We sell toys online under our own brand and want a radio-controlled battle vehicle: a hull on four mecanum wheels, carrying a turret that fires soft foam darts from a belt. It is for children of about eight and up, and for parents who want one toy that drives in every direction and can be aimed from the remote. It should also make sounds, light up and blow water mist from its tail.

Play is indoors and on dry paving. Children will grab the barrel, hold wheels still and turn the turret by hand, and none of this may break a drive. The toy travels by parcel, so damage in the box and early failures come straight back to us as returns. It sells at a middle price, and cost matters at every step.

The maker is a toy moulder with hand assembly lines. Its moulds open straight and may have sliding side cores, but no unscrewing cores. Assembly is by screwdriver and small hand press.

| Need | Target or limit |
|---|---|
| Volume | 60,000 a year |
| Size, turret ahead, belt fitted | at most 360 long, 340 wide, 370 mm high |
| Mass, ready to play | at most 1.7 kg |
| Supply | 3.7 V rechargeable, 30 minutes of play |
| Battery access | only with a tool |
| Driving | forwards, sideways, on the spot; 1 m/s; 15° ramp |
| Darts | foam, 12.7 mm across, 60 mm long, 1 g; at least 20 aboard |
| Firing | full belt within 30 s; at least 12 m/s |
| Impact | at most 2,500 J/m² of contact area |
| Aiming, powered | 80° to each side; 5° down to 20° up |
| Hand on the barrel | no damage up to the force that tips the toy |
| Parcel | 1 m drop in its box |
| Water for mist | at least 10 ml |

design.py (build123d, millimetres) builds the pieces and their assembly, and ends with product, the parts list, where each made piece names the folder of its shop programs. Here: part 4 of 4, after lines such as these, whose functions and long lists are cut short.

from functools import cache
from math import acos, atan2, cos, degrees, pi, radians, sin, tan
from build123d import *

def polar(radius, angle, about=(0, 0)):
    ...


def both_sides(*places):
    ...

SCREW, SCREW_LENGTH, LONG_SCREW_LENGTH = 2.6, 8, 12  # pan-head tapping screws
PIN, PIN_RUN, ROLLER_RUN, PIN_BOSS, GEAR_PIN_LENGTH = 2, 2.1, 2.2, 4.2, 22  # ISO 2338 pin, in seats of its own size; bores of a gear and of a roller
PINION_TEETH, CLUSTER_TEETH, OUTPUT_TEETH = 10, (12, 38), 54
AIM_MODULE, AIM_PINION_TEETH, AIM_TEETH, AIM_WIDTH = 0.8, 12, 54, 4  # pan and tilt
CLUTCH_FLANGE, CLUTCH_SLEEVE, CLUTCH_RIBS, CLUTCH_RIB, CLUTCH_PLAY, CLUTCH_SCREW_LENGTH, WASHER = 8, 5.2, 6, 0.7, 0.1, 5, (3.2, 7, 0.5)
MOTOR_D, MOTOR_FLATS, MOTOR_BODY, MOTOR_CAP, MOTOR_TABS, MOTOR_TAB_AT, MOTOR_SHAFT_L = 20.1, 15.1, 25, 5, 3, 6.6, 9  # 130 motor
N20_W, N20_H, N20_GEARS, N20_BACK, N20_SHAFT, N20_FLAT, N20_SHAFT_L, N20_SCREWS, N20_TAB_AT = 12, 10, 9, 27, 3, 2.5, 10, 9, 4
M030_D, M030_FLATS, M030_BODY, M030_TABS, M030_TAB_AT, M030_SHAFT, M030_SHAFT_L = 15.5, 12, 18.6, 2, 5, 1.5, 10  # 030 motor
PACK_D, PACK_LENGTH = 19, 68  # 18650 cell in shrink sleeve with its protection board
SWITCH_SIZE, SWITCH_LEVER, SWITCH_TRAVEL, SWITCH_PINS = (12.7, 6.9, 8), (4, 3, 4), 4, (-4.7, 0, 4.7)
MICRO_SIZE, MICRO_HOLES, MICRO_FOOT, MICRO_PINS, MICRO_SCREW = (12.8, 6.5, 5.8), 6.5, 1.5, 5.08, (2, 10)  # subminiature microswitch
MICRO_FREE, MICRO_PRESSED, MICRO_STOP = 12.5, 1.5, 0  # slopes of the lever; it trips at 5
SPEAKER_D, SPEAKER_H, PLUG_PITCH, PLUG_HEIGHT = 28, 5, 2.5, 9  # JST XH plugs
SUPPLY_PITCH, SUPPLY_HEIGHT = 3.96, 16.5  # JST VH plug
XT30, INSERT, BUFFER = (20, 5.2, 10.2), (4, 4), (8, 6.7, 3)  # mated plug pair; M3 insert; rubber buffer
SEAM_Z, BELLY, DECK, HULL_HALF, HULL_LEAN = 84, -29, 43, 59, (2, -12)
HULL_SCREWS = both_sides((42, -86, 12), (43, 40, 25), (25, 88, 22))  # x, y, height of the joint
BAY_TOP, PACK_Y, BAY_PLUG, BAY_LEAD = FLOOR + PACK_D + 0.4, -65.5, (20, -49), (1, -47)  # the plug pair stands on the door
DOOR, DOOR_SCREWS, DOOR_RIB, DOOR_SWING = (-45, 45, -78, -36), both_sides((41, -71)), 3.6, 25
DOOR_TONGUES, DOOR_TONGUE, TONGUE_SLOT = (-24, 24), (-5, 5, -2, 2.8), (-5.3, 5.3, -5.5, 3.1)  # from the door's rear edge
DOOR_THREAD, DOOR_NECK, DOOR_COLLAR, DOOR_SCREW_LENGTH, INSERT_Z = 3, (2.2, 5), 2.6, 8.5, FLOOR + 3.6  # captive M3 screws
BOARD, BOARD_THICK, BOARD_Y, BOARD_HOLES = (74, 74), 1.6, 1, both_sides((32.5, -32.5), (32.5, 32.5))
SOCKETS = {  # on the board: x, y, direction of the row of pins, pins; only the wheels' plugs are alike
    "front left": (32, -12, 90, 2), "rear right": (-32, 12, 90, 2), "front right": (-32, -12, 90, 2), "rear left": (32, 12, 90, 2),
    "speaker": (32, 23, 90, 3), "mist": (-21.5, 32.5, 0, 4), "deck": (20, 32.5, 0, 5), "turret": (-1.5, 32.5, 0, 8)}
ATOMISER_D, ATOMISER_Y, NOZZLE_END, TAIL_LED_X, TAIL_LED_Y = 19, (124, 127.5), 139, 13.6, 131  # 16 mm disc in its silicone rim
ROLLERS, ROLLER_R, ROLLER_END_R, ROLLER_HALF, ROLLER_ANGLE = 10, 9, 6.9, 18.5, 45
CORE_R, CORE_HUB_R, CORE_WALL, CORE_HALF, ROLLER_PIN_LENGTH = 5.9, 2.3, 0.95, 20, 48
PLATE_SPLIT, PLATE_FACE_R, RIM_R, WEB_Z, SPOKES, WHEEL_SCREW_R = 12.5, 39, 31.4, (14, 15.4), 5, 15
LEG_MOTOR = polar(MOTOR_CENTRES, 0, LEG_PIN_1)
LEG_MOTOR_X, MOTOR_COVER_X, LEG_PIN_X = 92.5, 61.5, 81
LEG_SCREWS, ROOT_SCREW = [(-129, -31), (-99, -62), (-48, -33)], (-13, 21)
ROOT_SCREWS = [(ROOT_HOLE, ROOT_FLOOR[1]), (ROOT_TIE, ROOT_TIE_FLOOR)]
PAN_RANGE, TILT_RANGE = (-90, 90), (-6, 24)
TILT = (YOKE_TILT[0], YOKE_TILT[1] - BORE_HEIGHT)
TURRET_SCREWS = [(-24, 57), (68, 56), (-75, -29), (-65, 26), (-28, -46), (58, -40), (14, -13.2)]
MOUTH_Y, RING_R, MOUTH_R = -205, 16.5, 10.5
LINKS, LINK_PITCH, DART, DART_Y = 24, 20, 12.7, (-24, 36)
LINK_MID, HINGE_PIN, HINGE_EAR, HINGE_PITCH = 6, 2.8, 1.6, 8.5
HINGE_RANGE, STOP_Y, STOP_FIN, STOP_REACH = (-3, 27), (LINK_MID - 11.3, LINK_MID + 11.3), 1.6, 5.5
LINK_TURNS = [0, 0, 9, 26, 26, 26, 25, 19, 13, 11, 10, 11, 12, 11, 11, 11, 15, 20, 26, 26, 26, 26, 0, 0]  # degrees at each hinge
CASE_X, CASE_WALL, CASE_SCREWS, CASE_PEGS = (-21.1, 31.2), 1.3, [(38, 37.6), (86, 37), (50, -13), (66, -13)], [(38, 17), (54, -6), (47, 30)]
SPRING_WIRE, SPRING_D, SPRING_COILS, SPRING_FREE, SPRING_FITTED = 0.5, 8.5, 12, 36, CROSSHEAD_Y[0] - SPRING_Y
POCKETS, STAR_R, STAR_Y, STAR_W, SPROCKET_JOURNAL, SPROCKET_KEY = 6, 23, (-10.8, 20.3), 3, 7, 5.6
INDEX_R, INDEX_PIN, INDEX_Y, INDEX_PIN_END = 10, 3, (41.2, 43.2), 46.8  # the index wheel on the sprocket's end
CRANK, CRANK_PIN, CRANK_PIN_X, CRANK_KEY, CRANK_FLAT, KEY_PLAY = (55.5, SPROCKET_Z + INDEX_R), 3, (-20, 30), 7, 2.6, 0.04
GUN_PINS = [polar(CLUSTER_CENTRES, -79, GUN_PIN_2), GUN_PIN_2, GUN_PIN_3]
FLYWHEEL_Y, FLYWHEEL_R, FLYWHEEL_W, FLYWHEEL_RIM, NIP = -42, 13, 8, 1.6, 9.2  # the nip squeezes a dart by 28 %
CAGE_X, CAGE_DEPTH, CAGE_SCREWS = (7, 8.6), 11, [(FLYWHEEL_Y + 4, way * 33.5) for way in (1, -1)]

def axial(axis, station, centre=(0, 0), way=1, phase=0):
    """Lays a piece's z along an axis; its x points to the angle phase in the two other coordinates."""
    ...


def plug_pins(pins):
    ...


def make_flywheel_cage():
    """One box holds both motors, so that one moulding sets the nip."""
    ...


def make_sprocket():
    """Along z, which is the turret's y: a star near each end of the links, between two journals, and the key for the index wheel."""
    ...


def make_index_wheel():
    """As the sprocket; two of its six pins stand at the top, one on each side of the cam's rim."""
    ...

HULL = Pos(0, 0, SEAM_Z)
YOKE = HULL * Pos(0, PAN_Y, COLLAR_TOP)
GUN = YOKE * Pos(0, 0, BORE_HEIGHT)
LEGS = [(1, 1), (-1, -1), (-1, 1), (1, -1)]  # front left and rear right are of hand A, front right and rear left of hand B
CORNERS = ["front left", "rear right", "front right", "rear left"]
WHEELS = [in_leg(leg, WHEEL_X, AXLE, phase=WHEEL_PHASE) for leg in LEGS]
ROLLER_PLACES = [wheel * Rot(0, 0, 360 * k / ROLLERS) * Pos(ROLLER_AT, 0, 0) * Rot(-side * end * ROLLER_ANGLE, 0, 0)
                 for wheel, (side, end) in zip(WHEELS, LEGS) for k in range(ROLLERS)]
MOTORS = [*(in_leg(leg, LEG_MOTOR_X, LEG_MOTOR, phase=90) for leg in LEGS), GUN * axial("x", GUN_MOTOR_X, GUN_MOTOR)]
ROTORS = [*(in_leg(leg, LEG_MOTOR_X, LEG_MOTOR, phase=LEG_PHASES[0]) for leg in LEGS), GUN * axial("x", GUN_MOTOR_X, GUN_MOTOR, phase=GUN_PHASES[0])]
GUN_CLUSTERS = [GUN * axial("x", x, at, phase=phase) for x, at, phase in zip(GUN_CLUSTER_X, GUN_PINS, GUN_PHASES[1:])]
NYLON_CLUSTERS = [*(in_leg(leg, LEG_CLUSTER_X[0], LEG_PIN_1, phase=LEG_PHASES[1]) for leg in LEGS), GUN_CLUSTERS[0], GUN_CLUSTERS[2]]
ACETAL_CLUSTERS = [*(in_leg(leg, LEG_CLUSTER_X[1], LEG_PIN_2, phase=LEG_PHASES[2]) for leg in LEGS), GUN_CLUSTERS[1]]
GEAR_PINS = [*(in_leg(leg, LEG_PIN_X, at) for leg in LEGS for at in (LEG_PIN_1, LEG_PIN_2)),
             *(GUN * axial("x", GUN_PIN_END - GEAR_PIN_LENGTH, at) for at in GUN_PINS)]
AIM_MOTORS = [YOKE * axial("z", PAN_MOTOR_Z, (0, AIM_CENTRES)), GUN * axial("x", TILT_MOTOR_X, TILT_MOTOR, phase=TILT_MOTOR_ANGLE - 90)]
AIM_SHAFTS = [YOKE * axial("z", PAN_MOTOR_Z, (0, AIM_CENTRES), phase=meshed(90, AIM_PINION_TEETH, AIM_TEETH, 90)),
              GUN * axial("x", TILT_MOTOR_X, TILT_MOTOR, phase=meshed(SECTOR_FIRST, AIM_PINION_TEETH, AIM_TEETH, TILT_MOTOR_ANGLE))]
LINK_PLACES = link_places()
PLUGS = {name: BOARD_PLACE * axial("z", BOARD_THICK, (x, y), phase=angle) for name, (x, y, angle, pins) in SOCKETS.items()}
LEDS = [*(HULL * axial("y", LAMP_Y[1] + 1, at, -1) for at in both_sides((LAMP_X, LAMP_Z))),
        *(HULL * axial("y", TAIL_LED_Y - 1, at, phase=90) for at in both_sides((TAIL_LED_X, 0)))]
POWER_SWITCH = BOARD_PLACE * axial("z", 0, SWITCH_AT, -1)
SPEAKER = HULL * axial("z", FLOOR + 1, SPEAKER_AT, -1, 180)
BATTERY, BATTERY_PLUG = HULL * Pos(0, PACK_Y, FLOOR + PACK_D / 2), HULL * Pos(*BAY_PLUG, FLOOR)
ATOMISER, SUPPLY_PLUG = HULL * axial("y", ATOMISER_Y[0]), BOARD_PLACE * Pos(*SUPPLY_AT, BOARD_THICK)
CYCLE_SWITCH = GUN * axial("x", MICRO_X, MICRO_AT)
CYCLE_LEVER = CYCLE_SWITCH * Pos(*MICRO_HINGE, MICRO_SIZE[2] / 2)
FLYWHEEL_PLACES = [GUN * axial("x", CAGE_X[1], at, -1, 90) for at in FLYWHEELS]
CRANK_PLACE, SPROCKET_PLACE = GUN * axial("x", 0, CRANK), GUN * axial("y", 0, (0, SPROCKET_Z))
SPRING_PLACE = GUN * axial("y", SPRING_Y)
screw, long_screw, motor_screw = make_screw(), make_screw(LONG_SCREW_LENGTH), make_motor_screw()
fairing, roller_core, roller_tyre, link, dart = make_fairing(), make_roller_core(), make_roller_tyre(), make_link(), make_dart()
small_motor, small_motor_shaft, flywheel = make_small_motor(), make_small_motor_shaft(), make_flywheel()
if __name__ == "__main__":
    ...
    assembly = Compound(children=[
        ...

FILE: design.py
        GUN * make_flywheel_cage(),  # Flywheel cage-1
        *[GUN * axial("x", CAGE_X[0], at, -1) * screw for at in CAGE_SCREWS],  # Cage screw
        *[place * small_motor for place in FLYWHEEL_PLACES],  # Flywheel motor
        *[place * small_motor_shaft for place in FLYWHEEL_PLACES],  # Flywheel motor shaft
        *[place * flywheel for place in FLYWHEEL_PLACES],  # Flywheel
        SPROCKET_PLACE * make_sprocket(),  # Sprocket-1
        SPROCKET_PLACE * make_index_wheel(),  # Index wheel-1
        SPROCKET_PLACE * Pos(0, 0, INDEX_Y[1]) * screw,  # Index screw-1
        *[place * link for place in LINK_PLACES],  # Link
        *[place * dart for place in LINK_PLACES],  # Dart
    ])

    # ============================================================ the product
    X, Y, Z = Vector(1, 0, 0), Vector(0, 1, 0), Vector(0, 0, 1)
    NIP_SIDES = ["upper", "lower"]
    STALL, FREE_SPEED = 0.0037, 13000 * 6  # 130 motor at 3.7 V: N m, degrees a second
    FLYWHEEL_STALL, FLYWHEEL_SPEED = 0.0015, 16000 * 6  # 030 motor at 3.7 V: 22 m/s at the rim, about 15 m/s for the dart; the controller's limit makes that 14
    FIRST_STAGE, STAGE, LAST_STAGE = CLUSTER_TEETH[1] / PINION_TEETH, CLUSTER_TEETH[1] / CLUSTER_TEETH[0], OUTPUT_TEETH / CLUSTER_TEETH[0]
    WHEEL_RATIO, LAUNCHER_RATIO, AIM_RATIO = FIRST_STAGE * STAGE * LAST_STAGE, FIRST_STAGE * STAGE ** 2 * LAST_STAGE, AIM_TEETH / AIM_PINION_TEETH
    WIRE, SUPPLY_WIRE = 1, 1.6  # 26 and 20 AWG with thin insulation
    MESH = 0.92  # efficiency of one moulded stage
    STROKE, DART_FLIGHT = 21.7, DART_Y[1] - MOUTH_Y + 10
    CLUTCH_SLIP = 0.088  # N m at the pinion: 18 N of spring on flanks of 45 degrees, 3.25 from the axis
    WHEEL_LIMIT, CRANK_LIMIT = 0.84, 0.62  # shares of the stall torque that a fuse, or a fuse and 1 ohm, leave to a motor of 1.95 ohm

    def xyz(vector):
        return [round(value, 3) for value in vector]

    def spot(place, *local):
        return xyz((place * Pos(*local)).position)

    def names(name, count, batch=1):
        """The copies of one batch of a piece."""
        return [f"{name}-{k + 1}" for k in range((batch - 1) * count, batch * count)]

    def handed(name, n):
        return f"{name} A-{n}" if n <= 2 else f"{name} B-{n - 2}"

    def moulded(folder, material="ABS", finish="black plastic", **words):
        return {"folder": folder, "material": material, "finish": finish, **words}

    def bought(name, finish, material, grams, **words):
        return {"bought": name, "finish": finish, "material": material, "grams": grams, **words}

    def hinge(name, on, place, moves=None, axis=None, **words):
        return {"name": name, "type": "hinge", "on": on, "moves": moves or name, "at": xyz(place.position), "axis": xyz(axis or Plane(place).z_dir), **words}

    def geared(follower, driver, ratio, *between):
        return {"follows": follower, "drive": driver, "ratio": -ratio, "between": list(between)}

    def put(copies, way=None, travel=60):
        copies = [copies] if isinstance(copies, str) else copies
        return {"put": copies, "from": xyz(way), "travel": travel} if way else {"put": copies}

    def group(name, *steps):
        return {"group": name, "steps": list(steps)}

    def motor_steps(n, way):
        return group(f"motor {n}", put([f"Motor-{n}", f"Motor shaft-{n}"]), put(f"Motor pinion-{n}", way, 10))

    def leg_steps(n):
        out = X * LEGS[n - 1][0]
        inner_bush, outer_bush = names("Axle bush", 2, n)
        return [motor_steps(n, out), group(f"leg cover {n}", put(handed("Leg outer", n)), put(outer_bush, -out)), group(
            f"leg {n}", put(handed("Leg inner", n)), put([inner_bush, *names("Gear pin", 2, n)], out), put(f"@motor {n}", out), put(f"Output gear-{n}", out),
            put(f"Acetal cluster gear-{n}", out), put(f"Nylon cluster gear-{n}", out), put(f"@leg cover {n}", out), put(names("Leg screw", len(LEG_SCREWS), n), -out))]

    def side_steps(k, legs):
        out = X * LEGS[legs[0] - 1][0]
        return group(f"side {k}", put(f"Fairing-{k}"), *(step for n in legs for step in (put(f"@leg {n}", -out), put(f"Fairing screw-{n}", -out))))

    def wheel_steps(n):
        out, numbers = X * LEGS[n - 1][0], range((n - 1) * ROLLERS + 1, n * ROLLERS + 1)
        rollers = [group(f"roller {k}", put(f"Roller core-{k}"), *(put(f"Roller {name}-{k}", Plane(ROLLER_PLACES[k - 1]).z_dir) for name in ("tyre", "pin"))) for k in numbers]
        return [*rollers, group(f"wheel {n}", put(handed("Wheel outer", n)), put([f"@roller {k}" for k in numbers], -out),
                                put(handed("Wheel inner", n), -out), put(names("Wheel screw", SPOKES, n), -out))]

    def aim_steps(n, name, way):
        return group(f"{name} drive", put([f"{name} motor-1", f"{name} motor shaft-1"]), put(f"Motor bracket-{n}", way, 15), put(names("Motor screw", 2, n), way, 15),
                     *(put(f"{piece}-{n}", way, 20) for piece in ("Clutch hub", "Aim pinion", "Clutch spring", "Clutch washer", "Clutch screw")))

    def clip_on(k):
        return put(f"@round {k}", -Plane(LINK_PLACES[k - 1]).z_dir, 12)

    def pin_into_next(k):
        return put(f"@round {k}", Plane(LINK_PLACES[k]).z_dir, 12)

    def way_in(body, place, *points):
        return [(body, (place * Pos(*p)).position) for p in points]

    def terminals(body, place, out, *tips):
        """For each terminal, a short straight run that ends on it."""
        return [way_in(body, place, Vector(tip) + Vector(out), tip) for tip in tips]

    def plug_of(name, first=1):
        """Two neighbouring pins of a plug."""
        return terminals("hull", PLUGS[name], (0, 0, 5), *((x, 0, PLUG_HEIGHT) for x in plug_pins(SOCKETS[name][3])[first - 1:first + 1][::-1]))

    def led_leads(k, out=(0, 0, -4)):
        return terminals("hull", LEDS[k], out, *both_sides((1.25, 0, -4)))

    def twin(start, route, end, across, d=WIRE):
        """A black and a red wire, side by side along a route; red is the plus, on the lower pin of its plug."""
        wires = []
        for first, last, side, colour in zip(start, end, (0.55, -0.55), ("black", "red")):
            points = [*first[::-1], *((body, p + Vector(across).normalized() * (side * d)) for body, p in route), *last]
            runs = [(b[1] - a[1]).normalized() for a, b in zip(points, points[1:])]
            headings = [(a + b).normalized() for a, b in zip(runs[:1] + runs, runs + runs[-1:])]
            wires.append({"d": d, "finish": f"{colour} plastic", "through": [[body, xyz(p), xyz(heading)] for (body, p), heading in zip(points, headings)]})
        return wires

    def wheel_lead(corner, side, end):
        """From the board through the root channel and down the leg to the motor's tabs."""
        carried = lambda *points: way_in("hull", HULL, *((side * x, end * y, z) for x, y, z in points))
        (y, z), tab = LEG_MOTOR, LEG_MOTOR_X - MOTOR_BODY - MOTOR_TABS + 0.8
        tabs = [carried(*first, (77, y + 11.5, z + up * 8.5), (69, y + 9.3, z + up * 8.2), (tab, y + 5, z + up * 7), (tab, y + 1, z + up * MOTOR_TAB_AT))
                for up, first in ((1, []), (-1, [(79, y + 13, z + 3)]))]
        route = carried((33, -12.5, 4), (41, -13, 8.4), (68, -13, 8), (78, -14, 7), (83, -22, 3), (81, -40, -12), (79, -57, -28))
        return twin(plug_of(corner), route, tabs, (0, -end, 1))

    def flywheel_tabs(k, out):
        return terminals("turret", FLYWHEEL_PLACES[k], out, *both_sides((M030_TAB_AT, 0, -M030_BODY - M030_TABS)))

    def service_loop(x):
        """Forward over the board and back, so that the top can stand 100 above the hull while it is plugged in."""
        return way_in("hull", HULL, (x, 26, 3), (x, -14, 5), (x, -22, 13), (x, -14, 21), (x, 18, 17))

    def turret_lead(first, x, route, end):
        """With a slack bow under the pan gear, up through it, and into the turret's belly."""
        rise = [*service_loop(1.8 * x - 1.5), *way_in("hull", HULL, (x, 41, 16)), *way_in("yoke", YOKE, (x, 2, -20), (x, 3, 3))]
        return twin(plug_of("turret", first), [*rise, *way_in("turret", GUN, (x, 11, -57), *route)], end, X)

    N20_TABS = both_sides((N20_TAB_AT, 0, -N20_BACK))
    LEADER, TOP_LINK = [LINKS - 1, LINKS, 1, 2, 3], LINKS // 2 + 1  # the links that lie in the turret, and the one that closes the loop
    MOTOR_130 = "small brushed DC motor 130 with knurled shaft, 3.7 V, 13000 rpm"
    MOTOR_030 = "small brushed DC motor 030 with knurled shaft, 3.7 V, 16000 rpm"
    PAN_N20, TILT_N20 = (f"micro metal gear motor N20, 3 V, {rpm} rpm" for rpm in (30, 20))
    SLIDE_SWITCH = "slide switch SPDT 3 A, 12.7 x 6.9, 4 mm travel"
    PLUG_COPIES = [*names("Wheel plug", len(CORNERS)), "Speaker plug-1", "Mist plug-1", "Deck plug-1", "Turret plug-1", "Supply plug-1"]
    MICRO_SWITCH = "hinge lever microswitch 13 mm, 3 A, 0.8 N"
    GUN_PIN_COPIES = [*names("Gear pin", len(GEAR_PINS))[-len(GUN_PINS):], "Crank pin-1"]
    N20_THREADS = [{"male": False, "d": 1.6, "pitch": 0.35, "from": [x, 0, 0], "to": [x, 0, -1.5]} for x in (N20_SCREWS / 2, -N20_SCREWS / 2)]
    WHEEL_NUMBERS, ROLLER_NUMBERS = range(1, len(LEGS) + 1), range(1, len(ROLLER_PLACES) + 1)
    HINGES = [place * Pos(LINK_PITCH / 2, LINK_MID, 0) for place in LINK_PLACES]

    product = {
        "name": "RC mecanum battle vehicle with belt-fed dart turret",
        "yearly": 60000,
        "pieces": {
            **{name: moulded(name.lower().replace(" ", "_")) for name in (
                "Lower hull", "Upper hull", "Battery door", "Leg inner A", "Leg outer A", "Leg inner B", "Leg outer B", "Fairing", "Wheel outer A",
                "Wheel inner A", "Wheel outer B", "Wheel inner B", "Yoke left", "Yoke right", "Pivot cap", "Turret left", "Turret right", "Barrel",
                "Muzzle", "Muzzle collar", "Motor bracket", "Flywheel cage")},
            **{name: moulded(name.lower().replace(" ", "_"), finish="white plastic") for name in ("Grille", "Tank", "Tank floor", "Roller core")},
            **{name: moulded(name.lower().replace(" ", "_"), "acetal (POM)", "white plastic") for name in (
                "Motor pinion", "Acetal cluster gear", "Axle bush", "Aim pinion", "Crank", "Pusher", "Sprocket", "Index wheel", "Flywheel")},
            **{name: moulded(name.lower().replace(" ", "_"), "PA6", "#e8dfc4 plastic") for name in (
                "Nylon cluster gear", "Output gear", "Pan gear", "Tilt sector", "Clutch hub", "Index cam", "Sector pinion")},
            "Launcher case left": moulded("case_left", finish="dark grey plastic"),
            "Launcher case right": moulded("case_right", finish="dark grey plastic"),
            "Lamp lens": moulded("lamp_lens", "PC", "white plastic"),
            "Mist nozzle": moulded("mist_nozzle", "PC", "clear"),
            "Muzzle ring": moulded("muzzle_ring", finish="#e8201e plastic"),
            "Roller tyre": moulded("roller_tyre", "TPE", "#e8201e rubber"),
            "Link": moulded("link", "PP", "#22d6b0 plastic", flexible=True),  # its clips spring, its tube hardly
            "Filler plug": moulded("filler_plug", "silicone", "black rubber"),
            "Bore tube": {"folder": "bore_tube", "material": "PVC", "finish": "black plastic"},
            "Spring": {"folder": "spring", "material": "spring steel", "finish": "steel"},
            "Clutch spring": {"folder": "clutch_spring", "material": "spring steel", "finish": "steel"},
            "Board": {"folder": "board", "material": "FR4", "finish": "green plastic"},
            **{f"{name} screw": {"bought": f"TAPPING {SCREW}x{SCREW_LENGTH}", "finish": "blackened steel"} for name in (
                "Hull", "Board", "Tank", "Leg", "Root", "Wheel", "Axle", "Bracket", "Yoke", "Turret", "Case", "Cage", "Index")},
            **{f"{name} screw": {"bought": f"TAPPING {SCREW}x{LONG_SCREW_LENGTH}", "finish": "blackened steel"} for name in ("Fairing", "Cap")},
            "Clutch screw": {"bought": f"TAPPING {SCREW}x{CLUTCH_SCREW_LENGTH}", "finish": "blackened steel"},
            "Switch screw": {"bought": "TAPPING {}x{}".format(*MICRO_SCREW), "finish": "blackened steel"},
            "Motor screw": {"bought": "ISO7045 M1.6x3"},
            "Door screw": bought("captive pan-head screw M3 x 8.5 with a neck of 2.2", "blackened steel", "steel", 0.6,
                                 threads=[{"male": True, "d": DOOR_THREAD, "pitch": 0.5, "from": [0, 0, -DOOR_NECK[1]], "to": [0, 0, -DOOR_SCREW_LENGTH]}]),
            "Door insert": {"bought": "INSERT M3x4"},
            "Clutch washer": {"bought": "ISO7089 M3"},
            "Buffer": {"bought": "FOOT 8x3"},
            **{f"{name} pin": {"bought": f"ISO2338 {d}x{length}"} for name, d, length in (
                ("Gear", PIN, GEAR_PIN_LENGTH), ("Roller", PIN, ROLLER_PIN_LENGTH), ("Crank", CRANK_PIN, CRANK_PIN_X[1] - CRANK_PIN_X[0]))},
            "Motor": bought(MOTOR_130, "zinc steel", "steel", 16.6),
            "Motor shaft": bought(MOTOR_130, "steel", "steel", 0.3),
            "Flywheel motor": bought(MOTOR_030, "zinc steel", "steel", 10.8),
            "Flywheel motor shaft": bought(MOTOR_030, "steel", "steel", 0.2),
            "Pan motor": bought(PAN_N20, "zinc steel", "steel", 8.5, threads=N20_THREADS),
            "Pan motor shaft": bought(PAN_N20, "steel", "steel", 1.5),
            "Tilt motor": bought(TILT_N20, "zinc steel", "steel", 8.5, threads=N20_THREADS),
            "Tilt motor shaft": bought(TILT_N20, "steel", "steel", 1.5),
            "Battery": bought("lithium-ion 18650 power pack 3.7 V 2000 mAh, 10 A, 15 A peak, with protection board and its thermistor", "blue plastic", "steel", 46),
            "Battery plug": bought("XT30 connector pair on flying leads, 15 A", "yellow plastic", "PA6", 1.8),
            **{f"{name} plug": bought(f"JST XH {pins}-pin socket with plug, 3 A", "white plastic", "PA6", round(0.2 * pins, 1))
               for name, pins in (("Wheel", 2), *((name.title(), SOCKETS[name][3]) for name in ("speaker", "mist", "deck", "turret")))},
            "Supply plug": bought("JST VH 2-pin header with plug, 10 A", "white plastic", "PA6", 1.2),
            "Power switch": bought(SLIDE_SWITCH, "zinc steel", "steel", 1.6),
            "Switch lever": bought(SLIDE_SWITCH, "black plastic", "PA6", 0.1),
            "Cycle switch": bought(MICRO_SWITCH, "black plastic", "PA6", 0.5),
            "Cycle lever": bought(MICRO_SWITCH, "stainless steel", "stainless steel", 0.06),
            "Speaker": bought("toy loudspeaker 28 mm, 8 ohm, 0.5 W", "zinc steel", "steel", 5),
            "LED": {"bought": "LED 3", "finish": "clear"},
            "Atomiser": bought("piezo mist disc 16 mm, 110 kHz, 1.5 W, in silicone rim", "white rubber", "silicone", 1.2),
            "Wick": bought("cotton wick stick 7 x 20", "white felt", "felt", 0.2),
            "Dart": bought("foam dart 12.7 x 60 with soft tip", "#e8281e rubber", "foam", 1),
        },
        "bodies": {
            "hull": ["Lower hull-1"],
            "switch": ["Switch lever-1"],
            **{name: copies for n, corner in enumerate(CORNERS, 1) for name, copies in {
                f"{corner} wheel": [f"Output gear-{n}", handed("Wheel outer", n), handed("Wheel inner", n), f"Axle screw-{n}",
                                    *names("Wheel screw", SPOKES, n), *names("Roller pin", ROLLERS, n)],
                f"{corner} second gear": [f"Acetal cluster gear-{n}"],
                f"{corner} first gear": [f"Nylon cluster gear-{n}"],
                f"{corner} rotor": [f"Motor shaft-{n}", f"Motor pinion-{n}"]}.items()},
            **{f"roller {k}": [f"Roller core-{k}", f"Roller tyre-{k}"] for k in ROLLER_NUMBERS},
            # A clutch's pinion turns with its hub until it is overloaded, and is one body with it
            **{f"{name.lower()} rotor": [f"{name} motor shaft-1", f"Aim pinion-{n}", *(f"Clutch {piece}-{n}" for piece in ("hub", "spring", "washer", "screw"))]
               for n, name in enumerate(("Pan", "Tilt"), 1)},
            "yoke": ["Pan gear-1", "Yoke left-1", "Yoke right-1", "Tilt sector-1", *names("Yoke screw", 2), *names("Pivot cap", 2), *names("Cap screw", 2)],
            "turret": ["Turret left-1", "Turret right-1", *names("Turret screw", len(TURRET_SCREWS)), "Barrel-1", "Muzzle collar-1", "Muzzle-1", "Muzzle ring-1", "Bore tube-1",
                       "Tilt motor-1", "Motor bracket-2", *names("Motor screw", 2, 2), *names("Bracket screw", 2, 2), "Launcher case left-1", "Launcher case right-1",
                       *names("Case screw", len(CASE_SCREWS)), *GUN_PIN_COPIES, "Motor-5", "Spring-1", "Buffer-1", "Cycle switch-1", "Switch screw-1",
                       "Flywheel cage-1", *names("Cage screw", 2), *names("Flywheel motor", 2)],
            **{f"{name} flywheel": [f"Flywheel motor shaft-{n}", f"Flywheel-{n}"] for n, name in enumerate(NIP_SIDES, 1)},
            "crank": ["Crank-1", "Index cam-1", "Sector pinion-1"],
            "launcher third gear": ["Nylon cluster gear-6"],
            "launcher second gear": ["Acetal cluster gear-5"],
            "launcher first gear": ["Nylon cluster gear-5"],
            "launcher rotor": ["Motor shaft-5", "Motor pinion-5"],
            "pusher": ["Pusher-1"],
            "lever": ["Cycle lever-1"],
            "sprocket": ["Sprocket-1", "Index wheel-1", "Index screw-1"],
            "link 1": ["Link-1"],
            "dart": ["Dart-1"],
            **{f"link {k}": [f"Link-{k}", f"Dart-{k}"] for k in range(2, LINKS + 1)},
        },
        "joins": [
            *([f"Motor pinion-{n}", f"Motor shaft-{n}", "press"] for n in range(1, len(MOTORS) + 1)),
            *([bush, handed(half, n), "press"] for n in WHEEL_NUMBERS for bush, half in zip(names("Axle bush", 2, n), ("Leg inner", "Leg outer"))),
            *([f"Flywheel-{n}", f"Flywheel motor shaft-{n}", "press"] for n in (1, 2)),
            ["Clutch hub-1", "Pan motor shaft-1", "press"], ["Clutch hub-2", "Tilt motor shaft-1", "press"],
            *([insert, "Lower hull-1", "press"] for insert in names("Door insert", len(DOOR_SCREWS))),
            *([f"Roller tyre-{k}", f"Roller core-{k}", "overmould"] for k in ROLLER_NUMBERS),
            # Darts, filler plug and wick are soft and sit by friction. The wick is shut in for life; every dart is shot in its turn
            *([f"Dart-{k}", f"Link-{k}", "press"] for k in range(2, LINKS + 1)), ["Filler plug-1", "Tank-1", "press"], ["Wick-1", "Tank-1", "press"],
            *([f"Lamp lens-{k}", "Upper hull-1", "glue"] for k in (1, 2)),
            *([f"LED-{k}", holder, "glue"] for k, holder in enumerate(("Lamp lens-1", "Lamp lens-2", "Mist nozzle-1", "Mist nozzle-1"), 1)),
            ["Grille-1", "Upper hull-1", "glue"], ["Speaker-1", "Lower hull-1", "glue"], ["Buffer-1", "Launcher case right-1", "glue"],
            *([plug, "Board-1", "solder"] for plug in [*PLUG_COPIES, "Power switch-1"]),
            ["Tank-1", "Tank floor-1", "glue"], ["Mist nozzle-1", "Tank-1", "glue"],  # solvent cement
            ["Muzzle collar-1", "Barrel-1", "glue"], ["Muzzle-1", "Muzzle collar-1", "glue"], ["Muzzle ring-1", "Muzzle-1", "glue"],
        ],
        "joints": [
            *(joint for n, corner in enumerate(CORNERS) for joint in (
                hinge(f"{corner} wheel", "hull", WHEELS[n], axis=X), hinge(f"{corner} second gear", "hull", ACETAL_CLUSTERS[n], axis=X),
                hinge(f"{corner} first gear", "hull", NYLON_CLUSTERS[n], axis=X), hinge(f"{corner} rotor", "hull", ROTORS[n], axis=X))),
            *(hinge(f"roller {k}", f"{CORNERS[(k - 1) // ROLLERS]} wheel", place) for k, place in enumerate(ROLLER_PLACES, 1)),
            hinge("pan", "hull", YOKE, "yoke", range=list(PAN_RANGE)),
            hinge("pan rotor", "hull", AIM_SHAFTS[0]),
            hinge("tilt", "yoke", GUN * Pos(0, *TILT), "turret", -X, range=list(TILT_RANGE)),
            hinge("tilt rotor", "turret", AIM_SHAFTS[1], axis=-X),
            # Nothing locks the crank: it turns all the time, and the flywheels have taken the dart before the belt steps
            hinge("crank", "turret", CRANK_PLACE, axis=-X, after={"shot": DART_FLIGHT}),
            *(hinge(f"launcher {name} gear", "turret", place, axis=-X) for name, place in zip(("first", "second", "third"), GUN_CLUSTERS)),
            hinge("launcher rotor", "turret", ROTORS[4], axis=-X),
            *(hinge(f"{name} flywheel", "turret", place, axis=X * way) for name, place, way in zip(NIP_SIDES, FLYWHEEL_PLACES, (-1, 1))),
            {"name": "pusher", "type": "slide", "on": "turret", "moves": "pusher", "at": spot(SPRING_PLACE, 0, 0, 0), "axis": xyz(-Y), "range": [0, STROKE]},
            hinge("cycle", "turret", CYCLE_LEVER, "lever", range=[MICRO_STOP - MICRO_PRESSED, MICRO_FREE - MICRO_PRESSED]),
            hinge("sprocket", "turret", SPROCKET_PLACE),
            {"name": "feed", "type": "slide", "on": "turret", "moves": "link 1", "at": spot(GUN, 0, LINK_MID, 0), "axis": xyz(-X), "range": [0, LINK_PITCH + 0.5]},
            *(hinge(f"belt hinge {k}", f"link {k}", place, f"link {k + 1}", -Y, limp=True, range=[angle - turn for angle in HINGE_RANGE], holds_by=[f"Link-{k}", f"Link-{k + 1}"])
              for k, (place, turn) in enumerate(zip(HINGES[:-1], LINK_TURNS), 1)),
            {"name": "shot", "type": "slide", "on": "link 1", "moves": "dart", "at": spot(GUN, 0, LINK_MID, 0), "axis": xyz(-Y), "range": [0, DART_FLIGHT],
             "comes_out": True, "holds_by": ["Dart-1", "Link-1"]},
            {"name": "power", "type": "slide", "on": "hull", "moves": "switch", "at": spot(POWER_SWITCH, 0, 0, SWITCH_SIZE[2]), "axis": xyz(X), "range": [0, SWITCH_TRAVEL],
             "holds_by": ["Switch lever-1", "Power switch-1"]},
        ],
        "loops": [{"between": [f"link {LINKS}", "link 1"], "at": xyz(HINGES[-1].position), "axis": xyz(Y)}],

        "couples": [
            *(couple for n, corner in enumerate(CORNERS, 1) for couple in (
                geared(f"{corner} second gear", f"{corner} wheel", LAST_STAGE, f"Acetal cluster gear-{n}", f"Output gear-{n}"),
                geared(f"{corner} first gear", f"{corner} second gear", STAGE, f"Nylon cluster gear-{n}", f"Acetal cluster gear-{n}"),
                geared(f"{corner} rotor", f"{corner} first gear", FIRST_STAGE, f"Motor pinion-{n}", f"Nylon cluster gear-{n}"))),
            geared("pan rotor", "pan", AIM_RATIO, "Aim pinion-1", "Pan gear-1"),
            geared("tilt rotor", "tilt", -AIM_RATIO, "Aim pinion-2", "Tilt sector-1"),
            geared("launcher third gear", "crank", LAST_STAGE, "Nylon cluster gear-6", "Crank-1"),
            geared("launcher second gear", "launcher third gear", STAGE, "Acetal cluster gear-5", "Nylon cluster gear-6"),
            geared("launcher first gear", "launcher second gear", STAGE, "Nylon cluster gear-5", "Acetal cluster gear-5"),
            geared("launcher rotor", "launcher first gear", FIRST_STAGE, "Motor pinion-5", "Nylon cluster gear-5"),
            geared("feed", "sprocket", -LINK_PITCH * POCKETS / 360, "Link-1", "Sprocket-1"),  # a chain: each link in turn lies in a pocket
        ],
        "followers": [{"joint": "pusher", "between": ["Pusher-1", "Sector pinion-1"], "toward": -1},
                      {"joint": "cycle", "between": ["Cycle lever-1", "Crank-1"], "toward": 1},
                      {"joint": "sprocket", "between": ["Index wheel-1", "Index cam-1"], "pushed": True}],
        "springs": [{"copy": "Spring-1", "from": ["turret", spot(SPRING_PLACE, 0, 0, 0)], "to": ["pusher", spot(SPRING_PLACE, 0, 0, SPRING_FITTED)]}],
        # With its wheels driven against each other it also runs sideways and turns on the spot
        "rolls": {"along": xyz(-Y), "wheels": [[f"{corner} wheel", *names("Roller tyre", ROLLERS, n)] for n, corner in enumerate(CORNERS, 1)]},
        "drives": [
            *({"joint": f"{corner} wheel", "by": [f"Motor-{n}", f"Motor shaft-{n}"], "rated": round(STALL / 4 * WHEEL_RATIO * MESH ** 3, 3),
               "peak": round(WHEEL_LIMIT * STALL * WHEEL_RATIO * MESH ** 3, 3), "speed": round(FREE_SPEED / WHEEL_RATIO)} for n, corner in enumerate(CORNERS, 1)),
            # Pan and tilt have no sensor. The friction of their gear heads holds the aim; at a stop, or under a hand or a knock, the clutch
            # ratchets before the gear motor stalls (0.12 and 0.17 N m), and so sets the peak.
            {"joint": "pan", "by": ["Pan motor-1", "Pan motor shaft-1"], "rated": 0.16, "peak": round(CLUTCH_SLIP * AIM_RATIO * MESH, 2), "speed": 40},
            {"joint": "tilt", "by": ["Tilt motor-1", "Tilt motor shaft-1"], "rated": 0.24, "peak": round(CLUTCH_SLIP * AIM_RATIO * MESH, 2), "speed": 27},
            *({"joint": f"{name} flywheel", "by": [f"Flywheel motor-{n}", f"Flywheel motor shaft-{n}"], "rated": FLYWHEEL_STALL / 4, "peak": FLYWHEEL_STALL,
               "speed": FLYWHEEL_SPEED} for n, name in enumerate(NIP_SIDES, 1)),
            {"joint": "crank", "by": ["Motor-5", "Motor shaft-5"], "rated": round(STALL / 4 * LAUNCHER_RATIO * MESH ** 4, 3),
             "peak": round(CRANK_LIMIT * STALL * LAUNCHER_RATIO * MESH ** 4, 3), "speed": round(FREE_SPEED / LAUNCHER_RATIO)},
        ],
        "tools": [{"on": "Muzzle ring-1", "at": spot(GUN, 0, MOUTH_Y, 0), "payload_kg": 0.001}],
        # Motor rail: the cell gives 3.7 V, 10 A and peaks of 15 A through the XT30 pair, the VH plug, a resettable fuse of 7 A and a MOSFET whose gate
        # the power switch works. All loads run on 3.5 A; with every motor starting or stalled at once they take 9 A, and the rail keeps 3 V.
        # Logic rail: a Schottky diode and 220 uF feed the controller and the radio's regulator (2.5 V, 30 mA). The motors stop if the signal is lost.
        # Wheel motors: 0.4 A each, 1.6 A at stall; four H-bridges of 4 A MOSFETs, each with a 0.75 A resettable fuse, and a pair through each leg root.
        # Pan and tilt motors: 0.1 A each, two more bridges. Crank motor: 0.5 A, 1.2 A at stall behind its resistor and fuse, a half bridge that brakes it.
        # Flywheel motors: 0.3 A each (1.2 A to start), one MOSFET, a diode and a fuse; they are wired crosswise, to turn against each other.
        # The controller reads the cell's voltage and pulses that MOSFET, so that their mean voltage stays at about 3.45 V or below.
        # Cycle switch: a controller input, which the crank's lobe closes when the belt has stepped; if it stays open for 2 s, the crank is stopped.
        # The turret's four pairs rise through the pan gear. They, and the deck's two pairs, end in one plug each.
        # Atomiser: 0.4 A at 110 kHz, a MOSFET and a tapped coil. Four LEDs: 50 mA, one MOSFET. Speaker: 0.2 A, one MOSFET.
        "cables": [
            *twin([way_in("hull", BATTERY, (PACK_LENGTH / 2 + 3.2, 8, z), (PACK_LENGTH / 2, 4.5, z)) for z in (1.5, -1.5)], way_in("hull", HULL, (37.3, -53, -20.5)),
                  terminals("hull", BATTERY_PLUG, (4, 0, 0), *((XT30[0] / 2, 0, z) for z in (7.6, 2.6))), Z, SUPPLY_WIRE),
            # The board's lead has slack, so that the plug pair can be drawn out of the bay and parted between the fingers
            *twin(terminals("hull", SUPPLY_PLUG, (0, 0, 5), *both_sides((SUPPLY_PITCH / 2, 0, SUPPLY_HEIGHT))),
                  way_in("hull", HULL, (19, -38, 12), (16, -60, 12), (8, -66, 9), (2, -56, 7), (*BAY_LEAD, -2), (*BAY_LEAD, -12)),
                  terminals("hull", BATTERY_PLUG, (-4, 0, 0), *((-XT30[0] / 2, 0, z) for z in (7.6, 2.6))), X, SUPPLY_WIRE),
            *(wire for corner, leg in zip(CORNERS, LEGS) for wire in wheel_lead(corner, *leg)),
            *twin(plug_of("deck", 4), way_in("hull", HULL, (24, 27, 3), (24, -2, 4), (24, -8, 12), (24, 0, 20), (24, 14, 26), (24, 4, 33), (25, -40, 27), (28, -72, 19)), led_leads(0), X),
            *twin(led_leads(0), way_in("hull", HULL, (26, -83, 18), (0, -76, 16), (-25, -81, 18)), led_leads(1), Y),
            *twin(plug_of("mist", 3), way_in("hull", HULL, (-19, 40, 2), (-32, 68, 2), (-33, 92, 2), (-27, 114, 1)), led_leads(3, (0, -4, -3)), Z),
            *twin(led_leads(2, (-3, 0.8, -3)), way_in("hull", HULL, (12.5, 121, -10), (0, 121, -15), (-12.5, 121, -10)), led_leads(3, (-3, -0.8, -3)), Y),
            *twin(plug_of("speaker"), way_in("hull", HULL, (31, 30, 2), (22, 44, -4), (7, 45, -11)), terminals("hull", SPEAKER, (0, 0, -5), *both_sides((1.35, -9, -3.9))), X),
            *twin(plug_of("mist"), way_in("hull", HULL, (-24, 38, 7), (-12, 90, 26), (-9, 114, 27), (-2, 120, 22)),
                  terminals("hull", HULL, (0, -2.5, 3.5), *both_sides((0.7, ATOMISER_Y[0], ATOMISER_D / 2))), X),
            *twin(plug_of("deck"), [*service_loop(15), *way_in("hull", HULL, (12, 44, 6), (5, 58, -7))], terminals("hull", AIM_MOTORS[0], (0, -2.5, -4), *N20_TABS), X),
            *turret_lead(1, -4.2, [(-4.2, 4, -51), (-3, -15, -50), (8, -24, -36), (25, -29, -19)], flywheel_tabs(1, (0, 5, -1.5))),
            *twin(flywheel_tabs(1, (3, 0, -3)), way_in("turret", GUN, (32.5, FLYWHEEL_Y, 0)), flywheel_tabs(0, (-3, 0, -3))[::-1], Y),
            *turret_lead(3, -1.4, [(-4, 24, -48), (-9, 50, -33), (-10, 74, -27), (-10, 82, -21)],
                         terminals("turret", MOTORS[4], (0, -4, -2.5), *both_sides((MOTOR_TAB_AT, 0, -MOTOR_BODY - MOTOR_TABS)))),
            *turret_lead(5, 1.4, [(1, 24, -48), (0, 50, -30), (0, 58, -20), (9, 57, -10), (18, 47, -4), (20, 46.5, 3)],
                         terminals("turret", CYCLE_SWITCH, (0, -4, 0), *((x, -MICRO_FOOT - 3.5, MICRO_SIZE[2] / 2) for x in (0, -MICRO_PINS)))),
            *turret_lead(7, 4.2, [(3, 11, -47), (-8, 10, -39), (-17, 5, -36)], terminals("turret", AIM_MOTORS[1], (0, -4, 0), *N20_TABS)),
        ],
        "order": [
            *(step for n in WHEEL_NUMBERS for step in (*leg_steps(n), *wheel_steps(n))),
            side_steps(1, (1, 4)), side_steps(2, (2, 3)),
            motor_steps(5, X), aim_steps(1, "Pan", Z), aim_steps(2, "Tilt", X),
            group("ram", put("Pusher-1"), put("Spring-1", -Y)),
            group("indexer", put("Sprocket-1"), put("Index wheel-1", Y, 20), put("Index screw-1", Y, 20)),
            group("index", put("Index cam-1"), put("@indexer", -Y, 20)),
            group("case cover", put("Launcher case right-1"), put("Buffer-1", -Y, 10), put("@ram", X)),
            group("launcher", put("Launcher case left-1"), put(GUN_PIN_COPIES, -X), put(["Cycle switch-1", "Cycle lever-1"], -X), put("Switch screw-1", -X),
                  put("Nylon cluster gear-5", -X), put("@motor 5", -X), put("Acetal cluster gear-5", -X), put("Nylon cluster gear-6", -X), put("Crank-1", -X),
                  put("@index", -X), put("Sector pinion-1", -X), put("@case cover", -X), put(names("Case screw", len(CASE_SCREWS)), -X)),
            group("flywheels", put("Flywheel cage-1"), *(put([f"Flywheel motor-{n}", f"Flywheel motor shaft-{n}"], X, 35) for n in (1, 2)), put(names("Flywheel", 2), -X, 20)),
            *(group(f"round {k}", put(f"Link-{k}"), put(f"Dart-{k}", -Y, 70)) for k in range(1, LINKS + 1)),
            group("leader", put(f"@round {LEADER[0]}"), *(clip_on(k) for k in LEADER[1:])),
            group("feed", put("@launcher"), put("@leader", -Z, 50)),
            group("gun barrel", put("Barrel-1"), put("Muzzle collar-1", -Y), put("Muzzle-1", -Y), put("Muzzle ring-1", -Y, 15), put("Bore tube-1", Y, 180)),
            group("turret", put("Turret left-1"), put("Tilt sector-1", -X), put("@Tilt drive", -X), put(names("Bracket screw", 2, 2), -X),
                  put("@flywheels", -X), put(names("Cage screw", 2), -X), put("@feed", -X, 110),
                  put("@gun barrel", -X, 80), put("Turret right-1", -X, 80), put(names("Turret screw", len(TURRET_SCREWS)), -X)),
            group("lamp 1", put("Lamp lens-1"), put("LED-1", Y, 15)), group("lamp 2", put("Lamp lens-2"), put("LED-2", Y, 15)),
            group("top", put("Upper hull-1"), put(["@lamp 1"], -Y, 25), put(["@lamp 2"], -Y, 25), put("Grille-1", Z), put("Pan gear-1", -Z), put("@Pan drive", -Z),
                  put(names("Bracket screw", 2), -Z), put("Yoke left-1", X), put("@turret", -X, 100), put("Yoke right-1", -X), put(names("Yoke screw", 2), -X),
                  put("Pivot cap-1", X), put("Cap screw-1", X), put("Pivot cap-2", -X), put("Cap screw-2", -X)),
            group("nozzle", put("Mist nozzle-1"), put("Atomiser-1", -Y, 20), put(["LED-3", "LED-4"], -Y, 20)),
            group("mist unit", put("Tank-1"), put("Tank floor-1", -Z, 15), put("Wick-1", Y, 30), put("@nozzle", Y, 20)),
            group("electronics", put("Board-1"), put(PLUG_COPIES, Z, 15), put(["Power switch-1", "Switch lever-1"], -Z, 15)),
            put("Lower hull-1"), put(names("Door insert", len(DOOR_SCREWS)), -Z, 15), put("Speaker-1", Z), put("@electronics", Z), put(names("Board screw", len(BOARD_HOLES)), Z),
            put("@mist unit", Z), put(names("Tank screw", 2), Z), put("@side 1", Z, 120), put("@side 2", Z, 120), put(names("Root screw", len(ROOT_SCREWS) * len(LEGS)), Z),
            put("@top", Z), put(names("Hull screw", len(HULL_SCREWS)), -Z, 80), put("Filler plug-1", Z, 15),
            *(step for n, (side, end) in enumerate(LEGS, 1) for step in (put(f"@wheel {n}", X * side), put(f"Axle screw-{n}", X * side))),
            put(["Battery-1", "Battery plug-1"], -Z),
            {"put": ["Battery door-1"], "turn": {"at": spot(HULL, 0, DOOR[3], BELLY), "axis": xyz(X), "angle": DOOR_SWING},
             "path": [xyz(Vector(0, *polar(-DOOR_TONGUE[3], DOOR_SWING))), [0, 0, -30]]},
            put(names("Door screw", len(DOOR_SCREWS)), -Z, 15),
            *(clip_on(k) for k in range(LEADER[-1] + 1, TOP_LINK)), *(pin_into_next(k) for k in range(LEADER[0] - 1, TOP_LINK, -1)),
            # The belt's other end is held aside while the top link goes on, and then snapped over its pin
            {**clip_on(TOP_LINK), "aside": {f"{name}-{k}": [-8, 0, 6] for name in ("Link", "Dart") for k in range(TOP_LINK + 1, LEADER[0] - 1)}},
        ],
        "show": [
            {"move": {"power": SWITCH_TRAVEL}, "light": True, "seconds": 0.4},
            {"move": {"roll": 160}, "seconds": 1.3},
            {"move": {"pan": 60, "tilt": 20}, "seconds": 1.2},
            {"move": {"pan": -35, "tilt": 10}, "seconds": 1.3},
            {"move": {"crank": 22, "upper flywheel": 500, "lower flywheel": 500}, "seconds": 0.25, "steady": True},
            {"move": {"crank": 105, "shot": 18, "upper flywheel": 1700, "lower flywheel": 1700}, "seconds": 0.45, "steady": True},
            {"move": {"crank": 150, "shot": DART_FLIGHT, "upper flywheel": 2600, "lower flywheel": 2600}, "seconds": 0.4, "steady": True},
            {"move": {"crank": 360}, "seconds": 0.7, "steady": True},
        ],
        "spec": {"size": [310, 310, None], "grams": 1300, "volts": 3.7, "run_hours": 0.5,
                 "loads": [{"joint": "crank", "newton_metres": 0.08}]},  # the end of the pusher's stroke; a step of the belt asks 0.05
    }
